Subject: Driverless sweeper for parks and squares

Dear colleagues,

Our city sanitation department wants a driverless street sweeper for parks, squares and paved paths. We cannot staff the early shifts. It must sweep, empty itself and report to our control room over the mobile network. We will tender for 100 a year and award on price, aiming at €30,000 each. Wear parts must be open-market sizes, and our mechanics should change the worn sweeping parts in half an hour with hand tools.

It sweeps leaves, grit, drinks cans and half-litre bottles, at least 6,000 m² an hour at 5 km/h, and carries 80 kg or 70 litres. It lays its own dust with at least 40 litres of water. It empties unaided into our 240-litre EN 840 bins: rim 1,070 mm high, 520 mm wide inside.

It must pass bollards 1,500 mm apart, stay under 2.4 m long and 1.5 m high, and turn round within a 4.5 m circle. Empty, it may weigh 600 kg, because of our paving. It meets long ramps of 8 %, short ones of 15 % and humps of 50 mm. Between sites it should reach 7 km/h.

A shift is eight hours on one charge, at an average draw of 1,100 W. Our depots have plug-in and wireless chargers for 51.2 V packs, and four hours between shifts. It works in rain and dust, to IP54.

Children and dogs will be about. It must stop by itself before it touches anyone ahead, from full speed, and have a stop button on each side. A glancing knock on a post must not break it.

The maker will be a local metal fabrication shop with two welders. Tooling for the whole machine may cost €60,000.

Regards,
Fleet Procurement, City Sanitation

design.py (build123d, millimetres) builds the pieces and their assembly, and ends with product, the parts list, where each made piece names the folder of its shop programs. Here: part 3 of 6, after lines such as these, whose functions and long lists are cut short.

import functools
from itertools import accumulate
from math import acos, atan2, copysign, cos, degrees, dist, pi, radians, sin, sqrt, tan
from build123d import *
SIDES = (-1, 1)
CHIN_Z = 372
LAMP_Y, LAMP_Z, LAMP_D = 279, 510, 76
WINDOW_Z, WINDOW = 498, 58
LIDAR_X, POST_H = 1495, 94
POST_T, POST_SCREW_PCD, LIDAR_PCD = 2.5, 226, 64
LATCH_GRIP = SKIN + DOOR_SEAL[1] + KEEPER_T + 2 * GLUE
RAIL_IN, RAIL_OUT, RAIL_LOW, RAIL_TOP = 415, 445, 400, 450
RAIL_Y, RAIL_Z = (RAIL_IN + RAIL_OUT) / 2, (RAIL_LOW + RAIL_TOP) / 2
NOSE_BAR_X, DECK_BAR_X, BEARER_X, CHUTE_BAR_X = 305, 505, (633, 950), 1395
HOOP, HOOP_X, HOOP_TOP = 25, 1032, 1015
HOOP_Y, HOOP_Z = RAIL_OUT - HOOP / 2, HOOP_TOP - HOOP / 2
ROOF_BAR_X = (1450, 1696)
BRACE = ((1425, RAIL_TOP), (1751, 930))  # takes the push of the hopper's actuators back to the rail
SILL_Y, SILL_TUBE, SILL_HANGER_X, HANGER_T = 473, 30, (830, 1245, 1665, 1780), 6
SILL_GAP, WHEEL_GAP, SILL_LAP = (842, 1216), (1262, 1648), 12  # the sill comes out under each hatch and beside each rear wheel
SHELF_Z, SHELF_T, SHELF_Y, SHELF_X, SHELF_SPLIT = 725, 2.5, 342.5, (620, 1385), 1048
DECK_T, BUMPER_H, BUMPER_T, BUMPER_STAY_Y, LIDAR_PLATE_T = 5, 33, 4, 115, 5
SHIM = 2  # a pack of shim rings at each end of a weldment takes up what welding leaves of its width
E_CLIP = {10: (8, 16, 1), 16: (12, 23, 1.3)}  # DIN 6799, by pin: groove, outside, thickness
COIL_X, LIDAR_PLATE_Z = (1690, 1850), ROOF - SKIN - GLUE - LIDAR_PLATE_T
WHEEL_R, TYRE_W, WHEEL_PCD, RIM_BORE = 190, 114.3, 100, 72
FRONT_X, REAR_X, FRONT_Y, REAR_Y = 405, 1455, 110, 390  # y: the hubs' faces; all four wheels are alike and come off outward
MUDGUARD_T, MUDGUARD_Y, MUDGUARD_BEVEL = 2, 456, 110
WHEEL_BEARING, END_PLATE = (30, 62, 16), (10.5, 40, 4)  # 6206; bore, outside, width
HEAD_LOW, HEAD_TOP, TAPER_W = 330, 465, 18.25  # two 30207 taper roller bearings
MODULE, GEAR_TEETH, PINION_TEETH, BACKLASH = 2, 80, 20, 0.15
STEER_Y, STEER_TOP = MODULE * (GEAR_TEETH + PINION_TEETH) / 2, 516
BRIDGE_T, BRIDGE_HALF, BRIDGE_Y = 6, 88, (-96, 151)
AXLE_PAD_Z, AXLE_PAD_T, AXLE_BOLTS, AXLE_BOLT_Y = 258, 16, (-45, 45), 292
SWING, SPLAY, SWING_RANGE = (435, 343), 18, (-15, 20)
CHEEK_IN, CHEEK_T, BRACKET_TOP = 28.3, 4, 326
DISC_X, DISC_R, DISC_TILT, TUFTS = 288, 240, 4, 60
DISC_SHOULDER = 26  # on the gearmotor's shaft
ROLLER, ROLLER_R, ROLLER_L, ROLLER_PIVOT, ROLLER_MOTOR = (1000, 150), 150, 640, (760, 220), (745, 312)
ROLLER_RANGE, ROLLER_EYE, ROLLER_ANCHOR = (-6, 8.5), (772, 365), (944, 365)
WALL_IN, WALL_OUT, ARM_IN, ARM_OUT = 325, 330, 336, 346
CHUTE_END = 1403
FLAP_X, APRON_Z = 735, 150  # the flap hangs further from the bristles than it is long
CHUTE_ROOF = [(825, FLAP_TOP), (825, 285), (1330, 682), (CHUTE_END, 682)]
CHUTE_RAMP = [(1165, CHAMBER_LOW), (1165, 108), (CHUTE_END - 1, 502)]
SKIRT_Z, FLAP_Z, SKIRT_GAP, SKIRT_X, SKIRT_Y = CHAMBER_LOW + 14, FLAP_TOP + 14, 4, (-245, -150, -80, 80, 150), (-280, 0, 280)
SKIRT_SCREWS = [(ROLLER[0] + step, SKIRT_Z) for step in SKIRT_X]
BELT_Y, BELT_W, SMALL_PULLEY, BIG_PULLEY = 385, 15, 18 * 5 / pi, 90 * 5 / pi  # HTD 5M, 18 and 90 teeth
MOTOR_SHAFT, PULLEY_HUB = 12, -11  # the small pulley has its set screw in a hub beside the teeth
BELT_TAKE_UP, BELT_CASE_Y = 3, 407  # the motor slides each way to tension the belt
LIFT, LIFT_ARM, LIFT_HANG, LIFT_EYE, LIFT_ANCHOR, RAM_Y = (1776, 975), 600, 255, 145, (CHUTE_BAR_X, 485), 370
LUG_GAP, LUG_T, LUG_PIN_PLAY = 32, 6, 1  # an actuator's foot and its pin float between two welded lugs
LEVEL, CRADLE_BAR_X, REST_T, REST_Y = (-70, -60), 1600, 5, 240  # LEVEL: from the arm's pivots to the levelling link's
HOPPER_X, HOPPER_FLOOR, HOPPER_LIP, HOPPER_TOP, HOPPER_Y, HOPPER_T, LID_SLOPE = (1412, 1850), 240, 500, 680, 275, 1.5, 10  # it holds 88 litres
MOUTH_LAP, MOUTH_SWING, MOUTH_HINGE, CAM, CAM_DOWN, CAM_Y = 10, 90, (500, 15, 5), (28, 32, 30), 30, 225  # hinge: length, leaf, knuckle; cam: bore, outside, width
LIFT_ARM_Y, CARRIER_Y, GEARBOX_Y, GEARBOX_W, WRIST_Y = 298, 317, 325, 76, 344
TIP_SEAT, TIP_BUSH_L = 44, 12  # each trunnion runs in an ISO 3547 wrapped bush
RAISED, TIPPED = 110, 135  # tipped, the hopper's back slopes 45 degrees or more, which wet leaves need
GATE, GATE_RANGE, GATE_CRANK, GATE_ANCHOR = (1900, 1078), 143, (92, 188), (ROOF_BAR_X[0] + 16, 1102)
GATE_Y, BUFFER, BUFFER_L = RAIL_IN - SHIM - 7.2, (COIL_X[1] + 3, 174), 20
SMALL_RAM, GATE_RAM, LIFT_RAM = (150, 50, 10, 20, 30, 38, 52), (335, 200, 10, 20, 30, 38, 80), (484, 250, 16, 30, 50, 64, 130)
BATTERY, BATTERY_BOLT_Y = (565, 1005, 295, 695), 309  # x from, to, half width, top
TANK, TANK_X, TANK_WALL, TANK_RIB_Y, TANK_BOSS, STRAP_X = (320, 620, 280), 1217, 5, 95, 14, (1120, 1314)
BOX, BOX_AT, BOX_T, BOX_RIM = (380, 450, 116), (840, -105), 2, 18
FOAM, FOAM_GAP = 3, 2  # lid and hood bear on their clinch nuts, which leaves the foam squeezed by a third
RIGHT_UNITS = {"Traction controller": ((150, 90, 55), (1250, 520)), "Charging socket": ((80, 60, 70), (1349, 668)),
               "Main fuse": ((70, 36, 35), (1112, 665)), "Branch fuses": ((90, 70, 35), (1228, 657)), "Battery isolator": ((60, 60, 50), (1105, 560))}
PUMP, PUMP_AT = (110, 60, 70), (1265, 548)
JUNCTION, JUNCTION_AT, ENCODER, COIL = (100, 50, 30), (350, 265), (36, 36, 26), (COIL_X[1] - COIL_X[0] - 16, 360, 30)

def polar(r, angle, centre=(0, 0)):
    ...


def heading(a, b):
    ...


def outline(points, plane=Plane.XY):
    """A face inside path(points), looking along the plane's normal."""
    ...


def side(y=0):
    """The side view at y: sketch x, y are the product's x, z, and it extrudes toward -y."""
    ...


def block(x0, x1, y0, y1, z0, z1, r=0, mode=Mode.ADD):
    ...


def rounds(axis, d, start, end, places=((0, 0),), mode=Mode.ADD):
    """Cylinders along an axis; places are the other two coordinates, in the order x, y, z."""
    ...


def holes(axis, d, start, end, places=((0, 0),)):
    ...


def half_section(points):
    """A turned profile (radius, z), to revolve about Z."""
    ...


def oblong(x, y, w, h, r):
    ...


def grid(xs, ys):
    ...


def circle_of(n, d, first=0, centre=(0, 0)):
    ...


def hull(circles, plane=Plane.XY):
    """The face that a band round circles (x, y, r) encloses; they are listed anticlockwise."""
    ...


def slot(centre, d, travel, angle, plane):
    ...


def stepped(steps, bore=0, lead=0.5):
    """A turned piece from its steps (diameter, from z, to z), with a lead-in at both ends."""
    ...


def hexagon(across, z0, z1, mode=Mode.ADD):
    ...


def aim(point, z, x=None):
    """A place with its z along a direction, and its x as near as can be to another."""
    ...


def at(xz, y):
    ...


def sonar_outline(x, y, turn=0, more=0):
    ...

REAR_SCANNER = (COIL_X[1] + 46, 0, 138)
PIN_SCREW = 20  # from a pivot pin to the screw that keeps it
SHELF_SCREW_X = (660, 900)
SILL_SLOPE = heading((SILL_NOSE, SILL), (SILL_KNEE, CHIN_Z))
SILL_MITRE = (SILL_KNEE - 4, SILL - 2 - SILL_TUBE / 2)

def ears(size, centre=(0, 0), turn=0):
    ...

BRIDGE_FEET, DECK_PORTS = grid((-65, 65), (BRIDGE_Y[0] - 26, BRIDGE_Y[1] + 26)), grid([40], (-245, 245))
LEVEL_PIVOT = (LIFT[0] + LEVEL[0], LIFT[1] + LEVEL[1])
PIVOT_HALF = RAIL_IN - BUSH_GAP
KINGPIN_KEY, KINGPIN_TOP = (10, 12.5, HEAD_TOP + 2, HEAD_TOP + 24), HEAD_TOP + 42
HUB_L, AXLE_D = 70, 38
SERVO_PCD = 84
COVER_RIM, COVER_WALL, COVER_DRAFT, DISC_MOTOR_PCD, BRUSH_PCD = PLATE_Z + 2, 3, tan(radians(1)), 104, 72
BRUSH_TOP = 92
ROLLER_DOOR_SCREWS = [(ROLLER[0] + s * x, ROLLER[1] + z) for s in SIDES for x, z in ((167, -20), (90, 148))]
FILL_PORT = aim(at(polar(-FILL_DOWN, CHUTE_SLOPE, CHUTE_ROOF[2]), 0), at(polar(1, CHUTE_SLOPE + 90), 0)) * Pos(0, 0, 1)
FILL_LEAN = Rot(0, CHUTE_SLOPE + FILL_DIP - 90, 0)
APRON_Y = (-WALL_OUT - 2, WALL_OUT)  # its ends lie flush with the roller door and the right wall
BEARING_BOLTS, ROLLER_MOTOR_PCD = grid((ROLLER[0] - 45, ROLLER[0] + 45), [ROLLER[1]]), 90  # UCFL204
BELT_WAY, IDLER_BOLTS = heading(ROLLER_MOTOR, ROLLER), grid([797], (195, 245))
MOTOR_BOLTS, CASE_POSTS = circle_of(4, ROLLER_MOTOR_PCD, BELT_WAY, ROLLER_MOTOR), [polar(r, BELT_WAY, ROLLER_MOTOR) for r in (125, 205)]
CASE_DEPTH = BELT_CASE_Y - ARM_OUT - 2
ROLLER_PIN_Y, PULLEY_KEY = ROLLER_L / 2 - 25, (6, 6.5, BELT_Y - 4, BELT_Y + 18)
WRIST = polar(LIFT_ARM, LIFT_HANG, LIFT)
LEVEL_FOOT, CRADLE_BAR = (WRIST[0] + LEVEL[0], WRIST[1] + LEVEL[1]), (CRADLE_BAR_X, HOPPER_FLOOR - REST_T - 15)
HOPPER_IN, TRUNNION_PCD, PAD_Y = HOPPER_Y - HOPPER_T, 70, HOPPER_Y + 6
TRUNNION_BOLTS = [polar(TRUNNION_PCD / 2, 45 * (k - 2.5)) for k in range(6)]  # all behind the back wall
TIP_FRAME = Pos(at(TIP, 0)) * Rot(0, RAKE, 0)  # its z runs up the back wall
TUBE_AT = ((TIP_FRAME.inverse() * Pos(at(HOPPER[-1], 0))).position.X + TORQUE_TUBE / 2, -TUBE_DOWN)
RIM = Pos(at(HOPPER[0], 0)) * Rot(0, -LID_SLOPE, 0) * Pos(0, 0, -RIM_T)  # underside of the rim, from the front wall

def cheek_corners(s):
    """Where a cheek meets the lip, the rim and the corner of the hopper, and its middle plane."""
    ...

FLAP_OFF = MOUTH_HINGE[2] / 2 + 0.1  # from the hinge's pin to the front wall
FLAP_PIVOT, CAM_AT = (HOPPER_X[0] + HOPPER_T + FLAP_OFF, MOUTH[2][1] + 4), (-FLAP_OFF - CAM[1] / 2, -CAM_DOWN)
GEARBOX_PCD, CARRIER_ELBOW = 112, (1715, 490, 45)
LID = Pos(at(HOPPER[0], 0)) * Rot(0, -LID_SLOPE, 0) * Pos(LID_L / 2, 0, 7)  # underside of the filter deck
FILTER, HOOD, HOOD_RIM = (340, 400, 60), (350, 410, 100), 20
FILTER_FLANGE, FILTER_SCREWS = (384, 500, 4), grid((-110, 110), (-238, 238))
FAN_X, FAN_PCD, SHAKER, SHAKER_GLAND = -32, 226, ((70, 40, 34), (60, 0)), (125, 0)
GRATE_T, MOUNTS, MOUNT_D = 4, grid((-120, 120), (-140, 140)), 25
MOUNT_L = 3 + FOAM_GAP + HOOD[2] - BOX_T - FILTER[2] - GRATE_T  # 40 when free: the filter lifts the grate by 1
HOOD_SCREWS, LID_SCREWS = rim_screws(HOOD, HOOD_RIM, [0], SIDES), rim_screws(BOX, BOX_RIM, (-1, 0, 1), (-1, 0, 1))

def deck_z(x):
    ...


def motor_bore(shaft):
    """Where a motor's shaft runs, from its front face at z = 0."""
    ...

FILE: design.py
def make_disc_motor():
    with BuildPart() as p:
        block(-45, 45, -45, 45, 0, 10, 8)
        stepped([(50, -3, 0), (88, 0, 55), (80, 55, 128)], lead=1)
        block(-12, 12, 36, 54, 50, 74)
        holes("z", 6.6, 0, 10, circle_of(4, DISC_MOTOR_PCD, 45))
        motor_bore(DISC_SHOULDER)
    return p.part


def make_roller_motor():
    with BuildPart() as p:
        stepped([(40, -29, 0), (108, 0, 20), (102, 20, 170), (90, 170, 195)], lead=1)
        holes("z", 8, 0, 16, circle_of(4, ROLLER_MOTOR_PCD, BELT_WAY))
        motor_bore(MOTOR_SHAFT)
    return p.part


def make_pulley(d, bore, key, screw=BELT_W / 2):
    """Its teeth are left undrawn."""
    hub = [(bore + 12, screw - 6, -5)] if screw < 0 else []
    with BuildPart() as p:
        stepped([*hub, (d + 8, -5, -1), (d, -1, BELT_W + 1), (d + 8, BELT_W + 1, BELT_W + 4)], bore)
        block(0, bore / 2 + key / 2, -key / 2, key / 2, -30, 30, mode=Mode.SUBTRACT)
        holes("y", 5, 0, d, [(0, screw)])
        if d > 100:
            holes("z", 30, -5, 30, circle_of(6, 88))
    return p.part


def make_belt():
    with BuildPart() as p:
        for back, mode in ((3, Mode.ADD), (0, Mode.SUBTRACT)):
            extrude(hull([(*ROLLER, BIG_PULLEY / 2 + back), (*ROLLER_MOTOR, SMALL_PULLEY / 2 + back)], side(BELT_W)), BELT_W, mode=mode)
    return p.part


def make_flange_bearing():
    with BuildPart() as p:
        extrude(hull([(-45, 0, 11.5), (0, -0.1, 30), (45, 0, 11.5), (0, 0.1, 30)]), 11)
        stepped([(58, 10, 25.5)], lead=2)
        holes("z", 30.06, 0, 30)
        holes("z", 40, 7.9, 20.1)
        holes("z", 11, 0, 11, circle_of(2, 90))
    return p.part


INSERT_SCREW = 29


def make_bearing_insert():
    with BuildPart() as p:
        stepped([(30, 2, 8), (38, 8, 20), (30, 20, 33)], 20.02)
        holes("y", 5, 0, 15, [(0, INSERT_SCREW)])
    return p.part


def make_roller_brush():
    """Eight rows of tufts on a plastic core."""
    with BuildPart() as p:
        rounds("z", 100, -ROLLER_L / 2, ROLLER_L / 2)
        row = outline([polar(48, -7), polar(ROLLER_R, -5), polar(ROLLER_R, 0), polar(ROLLER_R, 5), polar(48, 7)])
        tufts = [Pos(0, 0, ROLLER_L * (j / 8 - 0.5) + 1) * Rot(0, 0, 45 * k + 22.5 + 7.5 * min(j, 7 - j)) * row for j, k in grid(range(8), range(8))]
        extrude(Sketch(tufts), ROLLER_L / 8 - 2)
        holes("z", 80, -ROLLER_L, ROLLER_L)
        extrude(slot((0, ROLLER_PIN_Y + 18), 8.2, 40, 90, Plane.YZ.offset(-60)), 120, mode=Mode.SUBTRACT)  # the drive pin slides in here
    return p.part


def make_disc_brush():
    with BuildPart() as p:
        revolve(half_section([(20.2, BRUSH_TOP), (122, BRUSH_TOP), (126, BRUSH_TOP - 8), (DISC_R, 5), (DISC_R, 0), (165, 0), (85, BRUSH_TOP - 14), (20.2, BRUSH_TOP - 14)]), Axis.Z)
        gap = outline([(128, -0.6), (DISC_R + 2, -3), (DISC_R + 2, 3), (128, 0.6)])
        extrude(Sketch([Rot(0, 0, 360 * (k + 0.5) / TUFTS) * gap for k in range(TUFTS)]), BRUSH_TOP, mode=Mode.SUBTRACT)
        holes("z", 9, 0, BRUSH_TOP, circle_of(3, BRUSH_PCD, 60))
    return p.part


def make_ram(size):
    """A linear actuator's fixed part: its pin on y, its tube along x and its motor toward z."""
    closed, stroke, pin, eye, tube, motor, motor_l = size
    apart, back = (tube + motor) / 2 + 1, 0.7 * eye
    with BuildPart() as p:
        extrude(outline([(-eye / 2, -eye / 2, 0.45 * eye), (back, -eye / 2), (back, eye / 2), (-eye / 2, eye / 2, 0.45 * eye)], side(eye / 2)), eye)
        extrude(hull([(0, 0, tube / 2 + 2), (0, apart, motor / 2 + 1)], Plane.YZ.offset(back)), tube)
        rounds("x", tube, back, closed - back)
        rounds("x", motor, back, back + tube + motor_l, [(0, apart)])
        holes("x", 0.56 * tube + 0.08, closed - back - 6, closed)
        holes("x", 0.75 * tube + 0.08, closed - back - 18 - stroke, closed - back - 6)
        holes("y", pin, -eye, eye)
    return p.part


def make_ram_rod(size):
    closed, stroke, pin, eye, tube = size[:5]
    with BuildPart() as p:
        end = -0.7 * eye - 18 - stroke
        rounds("y", eye + 1, -eye / 2, eye / 2)
        rounds("x", 0.56 * tube, end, 0)
        rounds("x", 0.75 * tube, end, end + 12)
        holes("y", pin, -eye, eye)
    return p.part


TIP_WORM = (-72, -41)


def make_tip_gearmotor():
    """Its face lies on y = 0, and it stands toward -y."""
    with BuildPart() as p:
        rounds("y", 140, -GEARBOX_W, 0)
        rounds("z", 46, -80, 60, [TIP_WORM])
        rounds("z", 80, -270, -75, [TIP_WORM])
        holes("y", 45.06, -90, 0)
        holes("y", 92, -55.1, -34.9)
        holes("y", 9, -12, 0, circle_of(4, GEARBOX_PCD, 45))
        holes("y", 15, -90, -12, circle_of(4, GEARBOX_PCD, 45))
    return p.part


def make_tip_output():
    with BuildPart() as p:
        stepped([(45, 1, 35), (90, 35, 55), (45, 55, GEARBOX_W)], 30)
        block(0, 18.3, -4, 4, 0, 90, mode=Mode.SUBTRACT)
    return p.part


def make_filter():
    """Comes out downward, by hand, while the hopper is raised."""
    with BuildPart() as p:
        extrude(outline(oblong(0, 0, *FILTER[:2], 8)), FILTER[2])
        extrude(outline(oblong(0, 0, *FILTER_FLANGE[:2], 12)), -FILTER_FLANGE[2])
        pleats = [outline([(x - 8, FILTER[2]), (x, 8), (x + 8, FILTER[2])], side(FILTER[1] / 2 - 18)) for x in range(-140, 141, 20)]
        extrude(Sketch(pleats), FILTER[1] - 36, mode=Mode.SUBTRACT)
        holes("z", 7, -FILTER_FLANGE[2], 0, FILTER_SCREWS)
    return p.part


def make_wing_screw():
    with BuildPart() as p:
        stepped([(6, -12, 0), (12, 0, 8)])
        extrude(outline([(-5, 1), (5, 1), (17, 10, 4), (12, 17, 4), (0, 6), (-12, 17, 4), (-17, 10, 4)], side(1.25)), 2.5)
    return p.part


def make_buffer():
    with BuildPart() as p:
        stepped([(6, -10, 0), (25, 0, BUFFER_L)], lead=1)
    return p.part


def make_shaker_mount():
    with BuildPart() as p:
        stepped([(6, -10, 0), (MOUNT_D, 0, MOUNT_L)], lead=1)
        holes("z", 6, MOUNT_L - 10, MOUNT_L)
    return p.part


def make_barrel_sensor(d, long):
    """Looks along -z from z = 0."""
    with BuildPart() as p:
        stepped([(d, 0, long)])
    return p.part


def make_flap_hinge(fixed):
    """Its pin lies on y. Shut, the fixed leaf points up the front wall and the other down the back of the flap."""
    long, leaf, knuckle = MOUTH_HINGE
    face, way = (-FLAP_OFF, 1) if fixed else (HOPPER_T - FLAP_OFF, -1)
    with BuildPart() as p:
        block(face, face + 1, -long / 2, long / 2, *sorted((way * 3, way * leaf)))
        for k in range(not fixed, 5, 2):
            start, end = long * (k / 5 - 0.5) + 0.1, long * (k / 5 - 0.3) - 0.1
            block(face, face + 1, start, end, *sorted((0, way * 3)))
            rounds("y", knuckle, start, end)
        rounds("y", 2 if fixed else 2.06, -long / 2, long / 2, mode=Mode.ADD if fixed else Mode.SUBTRACT)
    return p.part


def make_deck_edge():
    """Its foot lies on z = 0, and its bulb stands beyond the deck's rear edge at x = 0."""
    with BuildPart() as p:
        extrude(outline([(-26, 0), (0.5, 0), (0.5, -6), (20, -6, 9), (20, 18, 9), (-2, 18, 6), (-6, 4), (-26, 4)], side(HOPPER_Y)), 2 * HOPPER_Y)
    return p.part


def make_fan():
    with BuildPart() as p:
        stepped([(200, 0, 80), (90, 80, 170)], lead=4)
        rounds("z", FAN_PCD + 18, 0, 3)
        block(20, 99, 0, 135, 6, 74)
        holes("z", 180, 10, 72)
        holes("z", 100, 0, 10)
        block(26, 88, 0, 132, 10, 70, mode=Mode.SUBTRACT)
        extrude(Sketch([outline(oblong(x, 40, 6, 60, 0), side(135)) for x in range(29, 86, 8)]), 3, mode=Mode.SUBTRACT)  # finger guard
        holes("z", 12.06, 72, 130)
        holes("z", 24, 99.9, 110.1)
        holes("z", 5.5, 0, 3, circle_of(4, FAN_PCD))
    return p.part


def make_impeller():
    with BuildPart() as p:
        stepped([(166, 64, 68), (12, 68, 100), (22, 100, 110), (12, 110, 128)])
        extrude(Sketch([Rot(0, 0, 40 * k) * outline([(42, 0), (74, 32), (72, 34), (40, 2)], Plane.XY.offset(14)) for k in range(9)]), 50)
    return p.part


def make_unit(size, fins=False):
    """A boxed unit with two mounting ears and its sockets on top."""
    long, wide, high = size
    with BuildPart() as p:
        extrude(outline(oblong(0, 0, long, wide, 4)), high - 6)
        extrude(outline(oblong(0, 0, long + 30, min(wide - 10, 40), 4)), 3)
        extrude(outline(oblong(0, 0, 36 if fins else long - 12, wide - 8, 2)), high)
        if fins:
            extrude(Sketch([outline(oblong(s * x, 0, 3, wide - 8, 0)) for s, x in grid(SIDES, range(24, long // 2 - 4, 9))]), high)
        holes("z", 5.5, 0, 3, ears(size))
    return p.part


def make_encoder():
    """Its nose ends 1.5 above the magnet."""
    with BuildPart() as p:
        add(make_unit(ENCODER))
        rounds("z", 19.7, KINGPIN_TOP + 4.5 - STEER_TOP, 0)
    return p.part


def make_isolator():
    size = RIGHT_UNITS["Battery isolator"][0]
    with BuildPart() as p:
        add(make_unit(size))
        block(-22, 22, -5, 5, size[2], size[2] + 22, 4)  # its key is drawn fixed
    return p.part


def make_pump():
    with BuildPart() as p:
        extrude(outline(oblong(0, 0, PUMP[0] + 30, 44, 4)), 3)
        rounds("x", 54, -10, PUMP[0] / 2, [(0, 29)])
        block(-PUMP[0] / 2, -10, -PUMP[1] / 2, PUMP[1] / 2, 3, PUMP[2], 6)
        rounds("y", 12, -44, 44, [(-32, 45)])
        holes("z", 5.5, 0, 3, ears(PUMP))
    return p.part


def make_battery():
    x0, x1, half, top = BATTERY
    with BuildPart() as p:
        block(x0, x1, -half, half, RAIL_TOP, top, 12)
        for x in BEARER_X:
            block(x - 25, x + 25, -half - 27, half + 27, RAIL_TOP, RAIL_TOP + 5, 5)
        block(x1 - 130, x1 - 70, half, half + 22, top - 80, top - 40)  # power and CAN socket
        holes("z", 6.6, RAIL_TOP, RAIL_TOP + 5, grid(BEARER_X, (-BATTERY_BOLT_Y, BATTERY_BOLT_Y)))
    return p.part


def make_fitting(d, thread, across, high, bore):
    """A gland, hose tail or nozzle: its thread points to -z."""
    with BuildPart() as p:
        stepped([(d, -thread, 1), (across - 3, 1, high)], lead=1)
        hexagon(across, 0, 5)
        holes("z", bore, -thread, high)
    return p.part


def make_water_coupling():
    with BuildPart() as p:
        stepped([(19, -27, -12), (22, -12, 0), (40, 0, 3)], lead=1)
        holes("z", 9, -24, 3)
        holes("x", 8, 0, 10, [(0, -19)])
    return p.part


def make_lidar():
    with BuildPart() as p:
        stepped([(104, 0, 14), (100, 14, 76), (104, 76, 90)], lead=2)
        holes("z", 5, 0, 10, circle_of(4, LIDAR_PCD))
    return p.part


def make_antenna():
    with BuildPart() as p:
        revolve(half_section([(0, -27), (8, -27), (8, 0), (30, 0), (45, 12), (74, 20), (74, 22), (72.5, 22), (72.5, 23), (74, 23), (74, 25), (42, 46, 70), (0, 46)]), Axis.Z)
    return p.part


def make_beacon():
    with BuildPart() as p:
        revolve(half_section([(0, -16), (11, -16), (11, 0), (33, 0), (32, 36, 6), (0, 36)]), Axis.Z)
    return p.part


def make_head_lamp():
    r = LAMP_D / 2 - 0.15
    with BuildPart() as p:
        revolve(half_section([(0, -50), (22, -50), (r, -25), (r, 12, 2), (r - 7, 12), (r - 8, 6), (r - 20, 11, 30), (0, 11)]), Axis.Z)
        flutes = [outline(oblong(0, y, 2 * sqrt((r - 10) ** 2 - y ** 2), 2, 0), Plane.XY.offset(9)) for y in range(-18, 19, 6)]
        extrude(Sketch(flutes), 3, mode=Mode.SUBTRACT)
    return p.part


def make_depth_camera():
    with BuildPart() as p:
        extrude(outline(oblong(0, 0, WINDOW - 0.3, WINDOW - 0.3, 6.85), Plane.XY.offset(-40)), 49)
        extrude(outline(oblong(0, 0, WINDOW - 10, WINDOW - 10, 3), Plane.XY.offset(4)), 10, mode=Mode.SUBTRACT)
    return p.part


def make_sonar():
    with BuildPart() as p:
        extrude(hull(sonar_outline(0, 0, 0, -0.2), Plane.XY.offset(-22)), 25)
        holes("z", 14, 2, 3, [c[:2] for c in sonar_outline(0, 0)])
    return p.part


def make_camera():
    """Looks along z through a wall that ends at z = 0."""
    with BuildPart() as p:
        stepped([(34, -14, -4), (26, -4, 2)], lead=1)
        holes("z", 16, 1, 2)
    return p.part


def make_dome_camera():
    with BuildPart() as p:
        revolve(half_section([(0, -18), (18, -18), (18, 0), (21, 0), (21, 3), (17, 16, 13), (0, 16)]), Axis.Z)
    return p.part


def make_scanner():
    with BuildPart() as p:
        stepped([(60, 0, 12), (56, 12, 38), (60, 38, 44)], lead=1)
        holes("z", 4, 0, 8, circle_of(2, 40, 45))
    return p.part


def make_stop_button():
    with BuildPart() as p:
        revolve(half_section([(0, -36), (11, -36), (11, 0), (15, 0), (15, 8), (9, 8), (9, 14), (20, 14), (20, 26, 8), (0, 26)]), Axis.Z)
    return p.part


def make_tail_lamp():
    with BuildPart() as p:
        block(-54, 54, -70, 70, 0, 58, 12)
        fillet(p.faces().sort_by(Axis.Z)[-1].edges(), 8)
        holes("z", 5, 0, 10, circle_of(2, 70))
    return p.part


def make_hatch_lock():
    with BuildPart() as p:
        stepped([(6, -12, 0), (32, 0, 6)], lead=0.6)
        block(-6, 6, -1.5, 1.5, 2, 6, mode=Mode.SUBTRACT)
    return p.part


def make_flank_plug():
    with BuildPart() as p:
        stepped([(11.8, -8, 0), (15, 0, 2)], lead=1)
    return p.part


def make_latch_case():
    with BuildPart() as p:
        block(-14, 14, -52, 52, 0, 3, 8)
        rounds("z", 19, -LATCH_GRIP, 0)
        holes("z", 10.1, -LATCH_GRIP, 3)
    return p.part


def make_latch_handle():
    with BuildPart() as p:
        block(-9, 9, -46, 46, 3.1, 11, 6)
        rounds("z", 10, -LATCH_GRIP - 0.1, 4)
        rounds("z", 14, 4, 12)  # lock barrel
        block(-1, 1, -4, 4, 8, 12, mode=Mode.SUBTRACT)
        block(-3.5, 3.5, -3.5, 3.5, -LATCH_GRIP - 3.9, 0)
        holes("z", 5, -LATCH_GRIP - 4, 8 - LATCH_GRIP)
    return p.part

def make_hinge_leaf(fixed):
    """Its pin lies on z, 2 outside the panels; its leaf lies behind them, toward +y."""
    s = 1 if fixed else -1
    with BuildPart() as p:
        for z0, z1 in ((-120, -70.2), (70.2, 120)) if fixed else ((-70, 70),):
            rounds("z", 3.8, z0, z1)
            block(*sorted((s * 0.3, s * 1.5)), 0, 7.3, z0, z1)
        block(*sorted((s * 0.3, s * 26)), 6.05, 7.3, -120, 120)
        rounds("z", 2 if fixed else 2.06, -120, 120, mode=Mode.ADD if fixed else Mode.SUBTRACT)
    return p.part


# ---- Where each copy stands, what it moves with, and when it goes in

PLACES, BODIES, JOINS, JOINTS, LOOPS, DRIVES, STOPS, SPRINGS = {}, {"frame": []}, [], [], [], [], [], []
UP, DOWN, FORE, AFT, LEFT, RIGHT = (0, 0, 1), (0, 0, -1), (-1, 0, 0), (1, 0, 0), (0, -1, 0), (0, 1, 0)
HAND = {-1: "left", 1: "right"}


def place(name, body, *places):
    """Adds copies of a piece to a body, and gives their names."""
    known = PLACES.setdefault(name, [])
    names = [f"{name}-{len(known) + k + 1}" for k in range(len(places))]
    known += places
    BODIES.setdefault(body, []).extend(names)
    return names


def where(copy):
    name, _, number = copy.rpartition("-")
    return PLACES[name][int(number) - 1]


def spot(frame, *point):
    return [round(v, 3) for v in (frame * Pos(*point or (0, 0, 0))).position]


def toward(frame, way=UP):
    return [round(v, 11) for v in (frame * Pos(way)).position - frame.position]


def pointing(xz, y, angle=0):
    """A place in the side view, with its x turned up by the angle."""
    return Pos(at(xz, y)) * Rot(0, -angle, 0)


def upright(point, z):
    return aim(point, z, tuple(Vector(UP).cross(Vector(z))))


def outward(xz, y):
    return aim(at(xz, y), (0, copysign(1, y), 0))


def over(frame, spots, z=0):
    return [frame * Pos(*s, z) for s in spots]


def join(kind, some, others):
    """Shares the longer list out evenly among the shorter."""
    n = max(len(some), len(others))
    JOINS.extend([some[k * len(some) // n], others[k * len(others) // n], kind] for k in range(n))
    return some


def weld(some, *others):
    for other in others:
        join("weld", some, other)
    return some


def put(copies, way=None, travel=150):
    return [{"put": copies, **({"from": list(way), "travel": travel} if way else {})}]


def fit(copies, way=UP, travel=60):
    """Each copy comes along one of its own axes."""
    ways = {}
    for copy in copies:
        ways.setdefault(tuple(toward(where(copy), way)), []).append(copy)
    return [step for way, names in ways.items() for step in put(names, way, travel)]


def group(name, steps, way, travel=400):
    return [{"group": name, "steps": steps}, *put(["@" + name], way, travel)]


def screws(name, body, *places, travel=0):
    return [step for copy in place(name, body, *places) for step in fit([copy], UP, travel or int(name.rpartition("x")[2]) + 2)]


def clip_on(body, frame, z, pin=10, turn=0):
    return fit(place(f"E-clip {E_CLIP[pin][0]}", body, frame * Pos(0, 0, z) * Rot(0, 0, turn)), FORE, 1.5 * pin)


def pinned(name, body, frame, grip, pin=10, turn=0):
    return fit(place(name, body, frame), UP, grip + 6) + clip_on(body, frame, -grip - E_CLIP[pin][2] - 0.02, pin, turn)


def end_screw(body, frame, washer="End washer", thick=2.5):
    return fit(place(washer, body, frame)) + screws("Hex bolt M10x20", body, frame * Pos(0, 0, thick))


def hinge(name, on, moves, frame, axis=UP, **words):
    JOINTS.append({"name": name, "type": "hinge", "on": on, "moves": moves, "at": spot(frame), "axis": toward(frame, axis), **words})


def drive(joint, by, rated, peak, speed, brake=False):
    """brake stands for a self-locking screw or worm too, and an actuator is rated at its shortest loaded lever."""
    DRIVES.append({"joint": joint, "by": by, "rated": rated, "peak": peak, "speed": speed, "brake": brake})


def ram(piece, size, joint, on, moves, frame, anchor, eye):
    """A linear actuator between two pins, which are given in the x and z of a frame."""
    length, foot = dist(anchor, eye), frame * pointing(anchor, 0, heading(anchor, eye))
    hinge(f"{joint} actuator", on, f"{joint} actuator", foot, LEFT)
    JOINTS.append({"name": f"{joint} rod", "type": "slide", "on": f"{joint} actuator", "moves": f"{joint} rod", "at": spot(foot, size[0] - 25, 0, 0), "axis": toward(foot, AFT)})
    LOOPS.append({"between": [f"{joint} rod", moves], "at": spot(foot, length, 0, 0), "axis": toward(foot, LEFT)})
    return place(piece, f"{joint} actuator", foot) + place(f"{piece} rod", f"{joint} rod", foot * Pos(length, 0, 0))


def bearing(name, frame, housing, shaft, bodies, way):
    outer, inner = (place(f"{name} {ring} ring", body, frame) for ring, body in zip(("outer", "inner"), bodies))
    return put(join("press", outer, housing) + (join("press", inner, shaft) if shaft else inner), way)


def mounted(name, size, frame, screw="Button screw M5x8", travel=0):
    return fit(place(name, "frame", frame)) + screws(screw, "frame", *over(frame, ears(size), 3), travel=travel)


def fixed(name, *places):
    return place(name, "frame", *places)


def clinched(sheet, face, spots, way=DOWN, size=5, body="frame"):
    """A sheet, and the nuts that are pressed into it on that side."""
    return put(sheet) + fit(join("press", place(f"Clinch nut M{size}", body, *(p * aim((0, 0, 0), way) for p in over(face, spots))), sheet))


def rivet_nuts(tubes, places, size=6, body="frame"):
    """Flush-headed; they are drawn without the bulge that setting raises behind the wall."""
    return fit(join("crimp", place(f"Rivet nut M{size}", body, *places), tubes), UP, 20)


WASHER_T = {4: 0.8, 5: 1, 6: 1.6, 8: 1.6, 10: 2}


def on_washers(screw, body, *places, travel=0):
    size = int(screw.rpartition("M")[2].partition("x")[0])
    return fit(place(f"Washer M{size}", body, *places), UP, 20) + screws(screw, body, *(p * Pos(0, 0, WASHER_T[size]) for p in places), travel=travel)


def both(x, y, z):
    return [Pos(x, s * y, z) for s in SIDES]


LEVEL_Y, SHORT_GRIP, LIFT_GRIP = CARRIER_Y - 5.1, RAIL_IN + 8.2 + SHIM - GATE_Y, LUG_GAP + 2 * LUG_T + LUG_PIN_PLAY


def sill_laps(gap, s):
    """Under the fixed sills at the ends of a gap, where the tabs of its loose sill are screwed on; x points into the gap."""
    return [aim((x + end * SILL_LAP, s * SILL_Y, SILL_MITRE[1] - SILL_TUBE / 2), DOWN, (-end, 0, 0)) for x, end in zip(gap, SIDES)]


def weld_frame():
    rails = fixed("Rail", *both(0, RAIL_Y, RAIL_Z))
    nose = weld(fixed("Nose bar", Pos(NOSE_BAR_X, 0, RAIL_Z)), rails)
    deck_bar, chute_bar = (weld(fixed("Cross bar", Pos(x, 0, RAIL_Z)), rails) for x in (DECK_BAR_X, CHUTE_BAR_X))
    fore, aft = (weld(fixed("Battery bearer", Pos(x, 0, RAIL_Z)), rails) for x in BEARER_X)
    upper, lower = (weld(fixed("Deck", Pos(FRONT_X, 0, z)), nose, deck_bar) for z in (RAIL_TOP, RAIL_LOW - DECK_T))
    steps = put(nose) + put(rails, AFT) + put(deck_bar + fore + aft, UP) + put(upper, UP) + put(lower, DOWN)
    steps += put(weld(fixed("Head tube", Pos(FRONT_X, 0, HEAD_LOW)) + fixed("Swing sleeve", *both(*SWING, 0)), upper, lower), UP)
    steps += put(weld(fixed("Swing stud", *(aim((BEARER_X[0], s * SWING_RAM_Y, BRACKET_TOP + 0.2), DOWN) for s in SIDES)), fore), DOWN)
    walls = weld([fixed(f"{HAND[s].title()} chamber wall", Pos(0, s * (WALL_IN + WALL_OUT) / 2, 0))[0] for s in SIDES], aft, chute_bar)
    ramp = clinched(weld(fixed("Chute ramp", Pos()), walls), upright((CHUTE_RAMP[0][0] - 1, 0, SKIRT_Z), AFT), grid(SKIRT_Y, [0]))
    roof = clinched(weld(fixed("Chute roof", Pos()), walls), upright((CHUTE_ROOF[0][0] + 1, 0, APRON_Z), FORE), grid(SKIRT_Y, [0]))
    steps += put(walls, DOWN) + put(chute_bar, AFT) + group("chute ramp", ramp, UP) + group("chute roof", roof, (-1, 0, -1), 150)
    steps += put(weld(fixed("Flap finger", *both(0, CAM_Y, 0)), ["Chute roof-1"]), AFT)
    steps += put(weld(fixed("Chute end", Pos()), walls), AFT) + fit(weld(fixed("Roller stud", outward(ROLLER_ANCHOR, -ARM_IN - 20)), walls[:1]))
    facing = [Rot(0, 0, 180), Rot()]
    steps += put(weld(fixed("Axle seat", *(p * r for p, r in zip(both(REAR_X, WALL_IN, AXLE_PAD_Z), facing[::-1]))), walls), AFT)
    steps += put(weld(fixed("Roller hanger", *(p * r for p, r in zip(both(*at(ROLLER_PIVOT, RAIL_Y)), facing))), rails), DOWN)
    rear = weld(fixed("Rear post", *(p * r for p, r in zip(both(*at(LIFT, RAIL_Y)), facing))), rails)
    front = weld(fixed("Front post", *both(HOOP_X, HOOP_Y, 0)), rails)
    props = weld(fixed("Shelf post", *both(BEARER_X[0], SHELF_Y, RAIL_TOP)), fore)
    tops = weld(fixed("Top rail", *both(0, HOOP_Y, HOOP_Z)), rear, front)
    bars = [weld(fixed("Roof bar", Pos(x, 0, HOOP_Z)), tops)[0] for x in (HOOP_X, *ROOF_BAR_X)]
    steps += put(rear + front + props, UP) + put(weld(fixed("Shelf rail", *both(0, SHELF_Y, SHELF_Z - HOOP / 2)), props, walls) + tops, UP) + put(bars, UP)
    braces = weld(fixed("Rear brace", *(pointing(BRACE[0], s * RAIL_Y, heading(*BRACE)) for s in SIDES)), rails, rear)
    steps += put(braces[:1], LEFT) + put(braces[1:], RIGHT)
    stays = weld(fixed("Lidar stay", *both(ROOF_BAR_X[0], 60, HOOP_TOP)), bars[1:2])
    steps += put(stays, UP) + put(weld(fixed("Post backing ring", Pos(LIDAR_X, 0, LIDAR_PLATE_Z)), stays), UP)
    drops = [c for name, x, bar in zip(("Front", "Rear"), ROOF_BAR_X, bars[1:]) for c in weld(fixed(f"{name} deck hanger", *both(x, HOPPER_Y - 15, deck_z(x))), [bar])]
    lid, face = weld(fixed("Filter deck", LID), drops), LID * Pos(0, 0, 3)
    steps += put(drops, DOWN) + group("filter deck", clinched(lid, face, HOOD_SCREWS, UP) + clinched(lid, face, FILTER_SCREWS, UP, 6)[1:], (1, 0, -1), 150)
    steps += put(weld(fixed("Lift lug", *(p for s in SIDES for p in both(CHUTE_BAR_X, RAM_Y + s * (LUG_GAP + LUG_T) / 2, RAIL_TOP))), chute_bar), UP)
    for s in SIDES:
        plate, inward = weld(fixed("Link plate", Pos(0, s * (CARRIER_Y + 3), 0)), bars[1:]), (0, -s, 0)
        steps += put(plate, DOWN) + fit(weld(fixed("Link stud", aim(at(LEVEL_PIVOT, s * CARRIER_Y), inward)), plate), DOWN)
        lug = weld(fixed("Door lug", Pos(0, s * (GATE_Y + 7), 0)), bars[1:2])
        steps += put(lug, UP) + fit(weld(fixed("Short stud", aim(at(GATE_ANCHOR, s * (GATE_Y - 2)), inward)), lug))
    steps += put(weld(fixed("Hinge plate", *both(0, RAIL_IN + 4, 0)), rear), AFT)
    first, second, third, last = (weld(fixed("Sill hanger", *(Pos(x, 0, 0) * r for r in facing)), rails) for x in SILL_HANGER_X)
    knees, middles = (weld(fixed(name, *both(0, SILL_Y, SILL_MITRE[1])), hangers) for name, hangers in (("Knee sill", first), ("Middle sill", second)))
    sills = weld(fixed("Sill", *both(0, SILL_Y, SILL_MITRE[1])), third, last)
    guards = weld(fixed("Mudguard", *both(0, (WALL_OUT + MUDGUARD_Y) / 2, 0)), walls, rails, second, third)
    rises = weld(fixed("Nose sill", *(pointing(SILL_MITRE, s * SILL_Y, -SILL_SLOPE) for s in SIDES)), knees)
    stubs = weld(fixed("Bumper stub", *both(NOSE_BAR_X, RAIL_Y - 5, CHIN_Z - 3)), nose)
    shelves = weld(fixed("Bumper shelf", *(Pos(0, 0, CHIN_Z - 4.5) * Rot(turn, 0, 0) for turn in (180, 0))), stubs)
    struts = weld(fixed("Bumper stay", *both(0, BUMPER_STAY_Y, 0)), nose)
    steps += put(first + second + third + last + stubs + struts, DOWN) + put(guards, DOWN, 300)
    steps += put(sills + middles + knees + shelves, DOWN) + put(rises[:1], LEFT) + put(rises[1:], RIGHT)
    steps += put(weld(fixed("Bumper", Pos()), shelves, rises, struts), FORE)
    coil_bars = [weld(fixed("Coil bar", Pos(x, 0, SILL_MITRE[1])), sills)[0] for x in COIL_X]
    steps += put(coil_bars, DOWN) + rivet_nuts(coil_bars, [aim((x, 0, SILL_MITRE[1] - HOOP / 2), DOWN) for x in COIL_X], 5)
    steps += put(weld(fixed("Scanner tab", Pos(REAR_SCANNER)), coil_bars[1:]), AFT)
    steps += put(weld(fixed("Buffer lug", *(p * Rot(0, 0, 90) for p in both(COIL_X[1], GATE_Y + 3, SILL_MITRE[1] + HOOP / 2))), coil_bars[1:]), UP)
    steps += rivet_nuts(knees + middles + middles + sills, [sill_laps(gap, s)[end] for gap in (SILL_GAP, WHEEL_GAP) for end, s in grid((0, 1), SIDES)])
    steps += rivet_nuts(fore + aft, [p for x in BEARER_X for p in both(x, BATTERY_BOLT_Y, RAIL_TOP)])
    steps += rivet_nuts(["Shelf rail-1", "Shelf rail-2"], [Pos(x, s * SHELF_Y, SHELF_Z) for s, x in grid(SIDES, SHELF_SCREW_X + STRAP_X)])
    steps += rivet_nuts(upper, over(Pos(FRONT_X, 0, RAIL_TOP + DECK_T), BRIDGE_FEET))
    for deck, way in ((upper, UP), (lower, DOWN)):
        steps += put(join("snap", fixed("Grommet", *over(where(deck[0]), DECK_PORTS)), deck), way, 20)
    return steps


def wheel(body, face):
    steps = fit(place("Rim", body, face) + place("Tyre", body, face), UP, 180)
    return steps + screws("Hex bolt M10x16", body, *over(face, circle_of(4, WHEEL_PCD, 45), 5))


def fit_running_gear():
    axle = fixed("Transaxle", Pos(REAR_X, 0, WHEEL_R))
    wheels = []
    for s in SIDES:
        rear, flange = f"{HAND[s]} rear wheel", outward((REAR_X, WHEEL_R), s * REAR_Y)
        axle += place("Half shaft", rear, flange)
        hinge(rear, "frame", rear, Pos(spot(flange, 0, 0, -70)), LEFT)
        drive(rear, [axle[0], axle[-1]], 69, 186, 675, True)  # laden, it climbs 10 % for good and 10 degrees for minutes
        DRIVES[-1]["with"] = f"{HAND[-s]} rear wheel"
        wheels += wheel(rear, flange)
    steps = put(axle, DOWN, 400) + screws("Hex bolt M10x20", "frame", *over(Pos(REAR_X, 0, AXLE_PAD_Z + 6), grid(AXLE_BOLTS, (-AXLE_BOLT_Y, AXLE_BOLT_Y)))) + wheels
    axis = Pos(FRONT_X, 0, 0)
    hinge("steering", "frame", "steering", axis * Pos(0, 0, RAIL_LOW), range=[-60, 60])
    kingpin, stub = place("Kingpin", "steering", axis), place("Front axle", "steering", aim((FRONT_X, 0, WHEEL_R), RIGHT))
    for z, way, tight_on in ((HEAD_LOW + 9 + TAPER_W, DOWN, kingpin), (HEAD_TOP - TAPER_W, UP, None)):
        steps += bearing("Kingpin bearing", axis * aim((0, 0, z), way), ["Head tube-1"], tight_on, ("frame", "steering"), way)
    steps += put(join("press", fixed("Kingpin seal", axis * Pos(0, 0, HEAD_LOW + 0.5)), ["Head tube-1"]), DOWN)
    steps += group("kingpin", put(kingpin) + put(weld(stub, kingpin), RIGHT), DOWN) + put(place("Kingpin key", "steering", axis), AFT)
    for name, z in (("Steering gear", HEAD_TOP), ("Kingpin nut", HEAD_TOP + 27)):
        steps += fit(place(name, "steering", axis * Pos(0, 0, z)))
    steps += fit(join("glue", place("Encoder magnet", "steering", axis * Pos(0, 0, KINGPIN_TOP)), kingpin))
    bridge = fixed("Steering bridge", axis)
    guards = weld(fixed("Gear guard", *(axis * Pos(s * (BRIDGE_HALF + 1.5), 0, 0) for s in SIDES)), bridge)
    steps += group("steering bridge", put(bridge) + put(guards, UP), UP)
    steps += on_washers("Cap screw M6x20", "frame", *over(axis, BRIDGE_FEET, RAIL_TOP + DECK_T + BRIDGE_T)) + mounted("Steering encoder", ENCODER, axis * Pos(0, 0, STEER_TOP))
    face = axis * Pos(0, STEER_Y, STEER_TOP)
    meshed = face * Rot(0, 0, 180 / PINION_TEETH)
    servo = fixed("Steering servo", face) + place("Steering servo shaft", "steering pinion", meshed)
    hinge("steering pinion", "frame", "steering pinion", face)
    drive("steering", servo, 80, 120, 30, True)
    steps += group("steering servo", put(servo) + fit(place("Servo key", "steering pinion", meshed), AFT) + fit(place("Steering pinion", "steering pinion", meshed * Pos(0, 0, -45)), DOWN)
                   + screws("Set screw M5x8", "steering pinion", meshed * aim((0, -16, -17), LEFT)), UP)
    steps += screws("Cap screw M6x16", "frame", *over(face, circle_of(4, SERVO_PCD, 45), 10))
    for s in SIDES:
        front, face = f"{HAND[s]} front wheel", outward((FRONT_X, WHEEL_R), s * FRONT_Y)
        hinge(front, "steering", front, Pos(spot(face, 0, 0, -HUB_L / 2)), LEFT)
        hub, bodies = place("Wheel hub", front, face), (front, "steering")
        inside = put(hub) + bearing("Wheel bearing", face * Pos(0, 0, -HUB_L), hub, None, bodies, toward(face, DOWN)) + fit(place("Bearing spacer", "steering", face * Pos(0, 0, WHEEL_BEARING[2] - HUB_L)))
        steps += group(f"{HAND[s]} hub", inside + bearing("Wheel bearing", face * Pos(0, 0, -WHEEL_BEARING[2]), hub, None, bodies, toward(face)), toward(face))
        steps += end_screw("steering", face, "End plate", END_PLATE[2]) + wheel(front, face)
    return steps


def pivot_bushes(tube, body, xz, half=PIVOT_HALF):
    return fit(join("press", place("Bush 20", body, *(outward(xz, s * half) for s in SIDES)), tube))


def pivot_pins(xz, post=None, body="frame", inner=RAIL_IN, outer=RAIL_OUT):
    heads = [aim(at(xz, s * outer), (0, s, 0), UP) for s in SIDES]
    steps = rivet_nuts([f"{post}-1", f"{post}-2"], [h * Pos(PIN_SCREW, 0, 0) for h in heads]) if post else []
    steps += put(place("Shim 20", body, *(outward(xz, s * (inner - SHIM)) for s in SIDES)), (-1, 0, 1), 40)
    return steps + fit(place("Pivot pin", body, *heads)) + screws("Button screw M6x16", body, *(h * Pos(PIN_SCREW, 0, 5) for h in heads))


def roller_drive(body, centre):
    """Motor, pulleys, belt and their case."""
    face = aim(at(ROLLER_MOTOR, ARM_IN), LEFT)
    motor = place("Roller motor", body, face) + place("Roller motor shaft", "roller motor", face)
    hinge("roller motor", body, "roller motor", face, DOWN)
    drive("roller", motor, 12, 24, 3600)
    steps = fit(motor, UP, 120) + on_washers("Cap screw M8x25", body, *(outward(p, ARM_OUT) for p in MOTOR_BOLTS))
    steps += put(place("Roller key", "roller", centre) + place("Roller motor key", "roller motor", face), AFT)
    back, middle = place("Belt case", body, Pos()), pointing(ROLLER_MOTOR, BELT_CASE_Y - CASE_DEPTH / 2, BELT_WAY)
    walls = weld(place("Belt band", body, middle, middle * Rot(180, 0, 0)) + place("Belt case post", body, *(outward(p, ARM_OUT + 2) for p in CASE_POSTS)), back)
    steps += group("belt case", put(back) + put(walls[:1], RIGHT) + put(walls[1:], RIGHT), RIGHT)
    for name, turning, xz, bore, z in (("Roller pulley", "roller", ROLLER, 20, BELT_W / 2), ("Motor pulley", "roller motor", ROLLER_MOTOR, MOTOR_SHAFT, PULLEY_HUB)):
        seat = outward(xz, BELT_Y)
        pulley = put(place(name, turning, seat)) + put(place("Set screw M5x6", turning, seat * aim((0, bore / 2 + 6, z), RIGHT)), toward(seat, RIGHT), 4 * bore)
        steps += group(name.lower(), pulley, RIGHT, 60)
    steps += [{"put": place("Belt", body, Pos(0, BELT_Y, 0)), "in_place": "wound"}]  # an endless belt, laid on with the motor slid back
    return steps + put(place("Belt cover", body, Pos()), RIGHT) + screws("Cap screw M6x70", body, *(outward(p, BELT_CASE_Y + 2) for p in CASE_POSTS))


def roller_bearing(body, s):
    seat = outward(ROLLER, s * ARM_OUT)
    steps = fit(place("Flange bearing", body, seat) + place("Flange bearing insert", "roller", seat))
    return steps + on_washers("Hex bolt M10x25", body, *over(seat, circle_of(2, 90), 11)), seat * aim((0, 16, INSERT_SCREW), RIGHT)


def skirt(kind, frame, spots, clamp=None, flipped=False):
    rubber, steel = (frame * Pos(0, 0, z[flipped]) * Rot(0, 180 * flipped, 0) for z in ((0, 3), (3, 5)))
    steps = put(fixed(f"{kind} skirt", rubber), DOWN, 60) + put(fixed(f"{clamp or kind} clamp strip", steel), DOWN, 150)
    return steps + screws("Button screw M5x10", "frame", *over(frame, [(-x if flipped else x, 0) for x in spots], 5))


def fit_roller():
    """The brush goes in last, from the left, and is changed that way: hatch, idler arm, door, hub."""
    body, centre = "roller arms", aim(at(ROLLER, 0), RIGHT)
    hinge("roller lift", "frame", body, pointing(ROLLER_PIVOT, 0), LEFT, range=list(ROLLER_RANGE))
    hinge("roller", body, "roller", pointing(ROLLER, 0), RIGHT)
    tube, shaft = place("Pivot tube", body, pointing(ROLLER_PIVOT, 0)), place("Roller shaft", "roller", centre)
    flange, stud = weld(place("Idler flange", body, Pos(0, 5 - ARM_IN, 0)), tube), outward(ROLLER_EYE, -ARM_IN - 20)
    steps = put(tube) + put(flange, LEFT) + fit(weld(place("Roller stud", body, stud), flange))
    steps += put(weld(place("Roller drive arm", body, Pos(0, ARM_IN + 5, 0)), tube), RIGHT) + pivot_bushes(tube, body, ROLLER_PIVOT)
    spindle = put(shaft) + fit(place("Roller hub", "roller", outward(ROLLER, ROLLER_PIN_Y)), UP, 150)
    spindle += fit(join("press", place("Roller pin", "roller", centre * aim((-50, 0, ROLLER_PIN_Y), AFT)), shaft), UP, 110)
    housing, collar = roller_bearing(body, 1)
    steps += housing + group("roller shaft", spindle, LEFT) + screws("Set screw M5x6", "roller", collar) + roller_drive(body, centre)
    steps = group("roller", steps, DOWN) + pivot_pins(ROLLER_PIVOT, "Roller hanger")
    lift = ram("Roller actuator", SMALL_RAM, "roller lift", "frame", body, Pos(0, -ARM_IN - 30.2, 0) * Rot(0, 0, 180), *((-x, z) for x, z in (ROLLER_ANCHOR, ROLLER_EYE)))
    drive("roller lift", lift, 70, 140, 5, True)  # it only pushes: it sets how low the roller hangs, and lets it ride up over a bump
    steps += [{"put": lift, "path": [[0, -26, 0], [0, 0, -70], [100, 0, 0], [0, -200, 0]]}] + clip_on(body, stud, 20.42) + clip_on("frame", where("Roller stud-1"), 20.42)
    apron, front = fixed("Apron", Pos()), upright((FLAP_X - 1, 0, FLAP_Z), FORE)
    nuts = fixed("Clinch nut M5", *(aim(at(SKIRT_SCREWS[0], y - 2 * s), (0, -s, 0)) for y, s in zip(APRON_Y, SIDES)))
    steps += group("apron", clinched(apron, front * Pos(0, 0, -2), grid(SKIRT_Y, [0])) + fit(join("press", nuts, apron)), DOWN, 150)
    steps += screws("Button screw M5x8", "frame", *over(upright((CHUTE_ROOF[0][0] - 3, 0, APRON_Z), FORE), grid(SKIRT_Y, [0])))
    steps += skirt("Side", upright((ROLLER[0], WALL_OUT, SKIRT_Z), RIGHT), SKIRT_X, flipped=True) + skirt("Front", front, SKIRT_Y, "Cross")
    steps += skirt("Cross", upright((CHUTE_RAMP[0][0] + 1, 0, SKIRT_Z), AFT), SKIRT_Y)
    steps += put(place("Roller brush", "roller", centre), LEFT, 850) + fit(place("Roller hub", "roller", outward(ROLLER, -ROLLER_PIN_Y)), UP, 250)
    inside = upright((ROLLER[0], -WALL_OUT, SKIRT_Z), LEFT)
    door = clinched(fixed("Roller door", Pos(0, -WALL_OUT - 1, 0)), inside, grid(SKIRT_X[1:], [0])) + skirt("Side", inside * Pos(0, 0, 2), SKIRT_X[1:])
    steps += group("roller door", door, LEFT, 70) + screws("Button screw M5x8", "frame", *(outward(p, -WALL_OUT - 2) for p in ROLLER_DOOR_SCREWS))
    steps += screws("Button screw M5x10", "frame", inside * Pos(SKIRT_X[0], 0, 7))
    housing, collar = roller_bearing(body, -1)
    steps += group("idler arm", put(place("Roller idler arm", body, Pos(0, -ARM_IN - 5, 0))) + housing, LEFT, 60)
    return steps + on_washers("Hex bolt M10x25", body, *(outward(p, -ARM_OUT) for p in IDLER_BOLTS)) + screws("Set screw M5x6", "roller", collar)


def welded_box(floor, size, *names):
    """Trough, front, back and rim."""
    body = fixed(names[0], floor)
    ends = [weld(fixed(name, floor * Pos(s * (size[0] - BOX_T) / 2, 0, 0)), body)[0] for s, name in zip(SIDES, names[1:])]
    rim = weld(fixed(names[3], floor * Pos(0, 0, size[2] - BOX_T)), body, ends)
    return put(body) + fit(ends) + fit(rim)


def fit_dust_filter():
    top = LID * Pos(0, 0, 3 + FOAM_GAP + HOOD[2])
    steps = fit(join("glue", fixed("Hopper gasket", LID * Pos(0, 0, -10)), ["Filter deck-1"]), AFT)
    steps += fit(join("glue", fixed("Mouth gasket", upright((CHUTE_END + 2, 0, 0), AFT)), ["Chute end-1"]))
    steps += fit(join("glue", fixed("Hood gasket", LID * Pos(0, 0, 3)), ["Filter deck-1"]))
    hood = welded_box(top * Rot(180, 0, 0), HOOD, "Filter hood", "Hood end", "Hood end", "Hood rim")
    hood += clinched(["Filter hood-1"], top * Pos(0, 0, -BOX_T), circle_of(4, FAN_PCD, 0, (FAN_X, 0)))[1:]
    hood += fit(fixed("Gland", top * Pos(SHAKER_GLAND))) + fit(fixed("Gland nut", top * aim((*SHAKER_GLAND, -BOX_T), DOWN)))
    pleats = LID * Pos(0, 0, FILTER[2])
    grate = put(fixed("Shaker grate", pleats)) + mounted("Filter shaker", SHAKER[0], pleats * Pos(*SHAKER[1], GRATE_T) * Rot(0, 0, 90))
    hood += group("shaker", grate + fit(fixed("Shaker mount", *over(pleats, MOUNTS, GRATE_T))), toward(LID, DOWN), 150) + screws("Cap screw M6x10", "frame", *over(top, MOUNTS))
    steps += [{"group": "filter hood", "steps": hood}, {"put": ["@filter hood"], "path": [toward(LID, (0, 0, 6)), toward(LID, (600, 0, 0))]}]
    steps += fit(fixed("Filter", LID), DOWN, 100) + fit(fixed("Wing screw", *over(LID * Rot(180, 0, 0), FILTER_SCREWS, FILTER_FLANGE[2])))
    steps += screws("Button screw M5x6", "frame", *over(LID, HOOD_SCREWS, 3 + FOAM_GAP + BOX_T))
    seat = join("glue", fixed("Sensor seat", FILL_PORT * FILL_LEAN), ["Chute roof-1"])
    steps += fit(seat) + fit(join("glue", fixed("Fill sensor", FILL_PORT * FILL_LEAN * Pos(0, 0, 8)), seat))
    inlet = top * Pos(FAN_X, 0, 0)
    fan = fixed("Fan", inlet) + place("Fan impeller", "fan", inlet)
    hinge("fan", "frame", "fan", inlet * Pos(0, 0, 100))
    drive("fan", fan, 0.6, 1.2, 16800)
    return steps + put(fan, toward(LID, FORE), 300) + screws("Button screw M5x8", "frame", *over(inlet, circle_of(4, FAN_PCD), 3))


def on_tip(y):
    """A place on the tip axis, with its z outward and its x square to the hopper's back wall."""
    return TIP_FRAME * outward((0, 0), y)


def weld_hopper():
    """Trough, back, sides, torque tube, pads, spout, flap and rim."""
    body, flap_body, swung = "hopper", "mouth flap", pointing(FLAP_PIVOT, 0, MOUTH_SWING)
    tub = place("Hopper trough", body, Pos())
    back = weld(place("Hopper back", body, Pos()), tub)
    tube = weld(place("Torque tube", body, TIP_FRAME * Pos(at(TUBE_AT, 0))), back)
    walls = weld(place("Hopper side", body, *both(0, HOPPER_Y - HOPPER_T / 2, 0)), tub, back)
    pads = weld(place("Trunnion pad", body, *(TIP_FRAME * p for p in both(0, (HOPPER_Y + PAD_Y) / 2, 0))), walls, tube)
    cheeks = weld(place("Spout cheek", body, *(cheek_corners(s)[1].location for s in SIDES)), walls, back)
    steps = put(tub) + put(back, AFT) + put(tube, AFT)
    for s, wall, pad in zip(SIDES, walls, pads):
        steps += put([wall], (0, s, 0)) + put([pad], (0, s, 0))
    flap = place("Mouth flap", flap_body, swung)
    cams = weld(place("Flap cam", flap_body, *(swung * outward(CAM_AT, s * (CAM_Y - CAM[2] / 2)) for s in SIDES)), flap)
    leaves = weld(place("Flap hinge", body, pointing(FLAP_PIVOT, 0)) + place("Flap hinge leaf", flap_body, swung), tub + flap)
    hinge(flap_body, body, flap_body, swung, RIGHT, range=[0, MOUTH_SWING], after={"waste door": GATE_RANGE, "hopper lift": RAISED})
    STOPS.append({"joint": flap_body, "at": MOUTH_SWING, "between": flap + tub})
    steps += put(cheeks, UP, 350) + group(flap_body, put(flap) + put(cams, DOWN) + put(leaves, UP), (1, 0, 1), 150)
    return steps + put(weld(place("Hopper rim", body, RIM), walls, tub), UP)


def hopper_in_cradle():
    """The cradle, the hopper on its trunnions, and the gearmotor that tips it."""
    bar = place("Cradle bar", "cradle", Pos(at(CRADLE_BAR, 0)))
    steps, fittings, aside, bolts = put(bar), [], {}, []
    for s in SIDES:
        out = (0, s, 0)
        carrier = weld(place("Tip carrier", "cradle", Pos(0, s * (CARRIER_Y + GEARBOX_Y) / 2, 0)), bar)
        boss, stud = place("Wrist boss", "cradle", aim(at(WRIST, s * GEARBOX_Y), out, UP)), place("Link stud", "cradle", aim(at(LEVEL_FOOT, s * CARRIER_Y), (0, -s, 0)))
        steps += put(carrier, out) + fit(weld(boss + stud, carrier))
        trunnion = place("Idler trunnion" if s > 0 else "Drive trunnion", "hopper", on_tip(s * PAD_Y))
        fittings += fit(join("press", place("Carrier bush", "cradle", on_tip(s * (GEARBOX_Y - TIP_BUSH_L))), carrier)) + fit(trunnion, DOWN, 150)
        aside[trunnion[0]] = [0, 8 * s, 0]
        bolts += on_washers("Cap screw M8x20", "hopper", *over(on_tip(s * HOPPER_Y) * Rot(180, 0, 0), TRUNNION_BOLTS), travel=60)
    steps += fittings + fit(join("glue", place("Hopper rest", "cradle", *both(CRADLE_BAR_X, REST_Y, HOPPER_FLOOR - REST_T)), bar))
    steps += [{"group": "hopper", "steps": weld_hopper()}, {**put(["@hopper"], UP, 450)[0], "aside": aside}] + bolts
    face = on_tip(-GEARBOX_Y)
    gearmotor = place("Tip gearmotor", "cradle", TIP_FRAME * Pos(0, -GEARBOX_Y, 0)) + place("Tip gearmotor output", "hopper", face)
    drive("hopper tip", gearmotor, 300, 450, 11, True)  # the full hopper asks 230
    steps += fit(place("Trunnion key", "hopper", where("Drive trunnion-1")), AFT) + put(gearmotor, LEFT)
    steps += screws("Cap screw M8x20", "cradle", *over(face, circle_of(4, GEARBOX_PCD, 45), 12))
    return steps + end_screw("hopper", face * Pos(0, 0, GEARBOX_W), "End plate", END_PLATE[2])
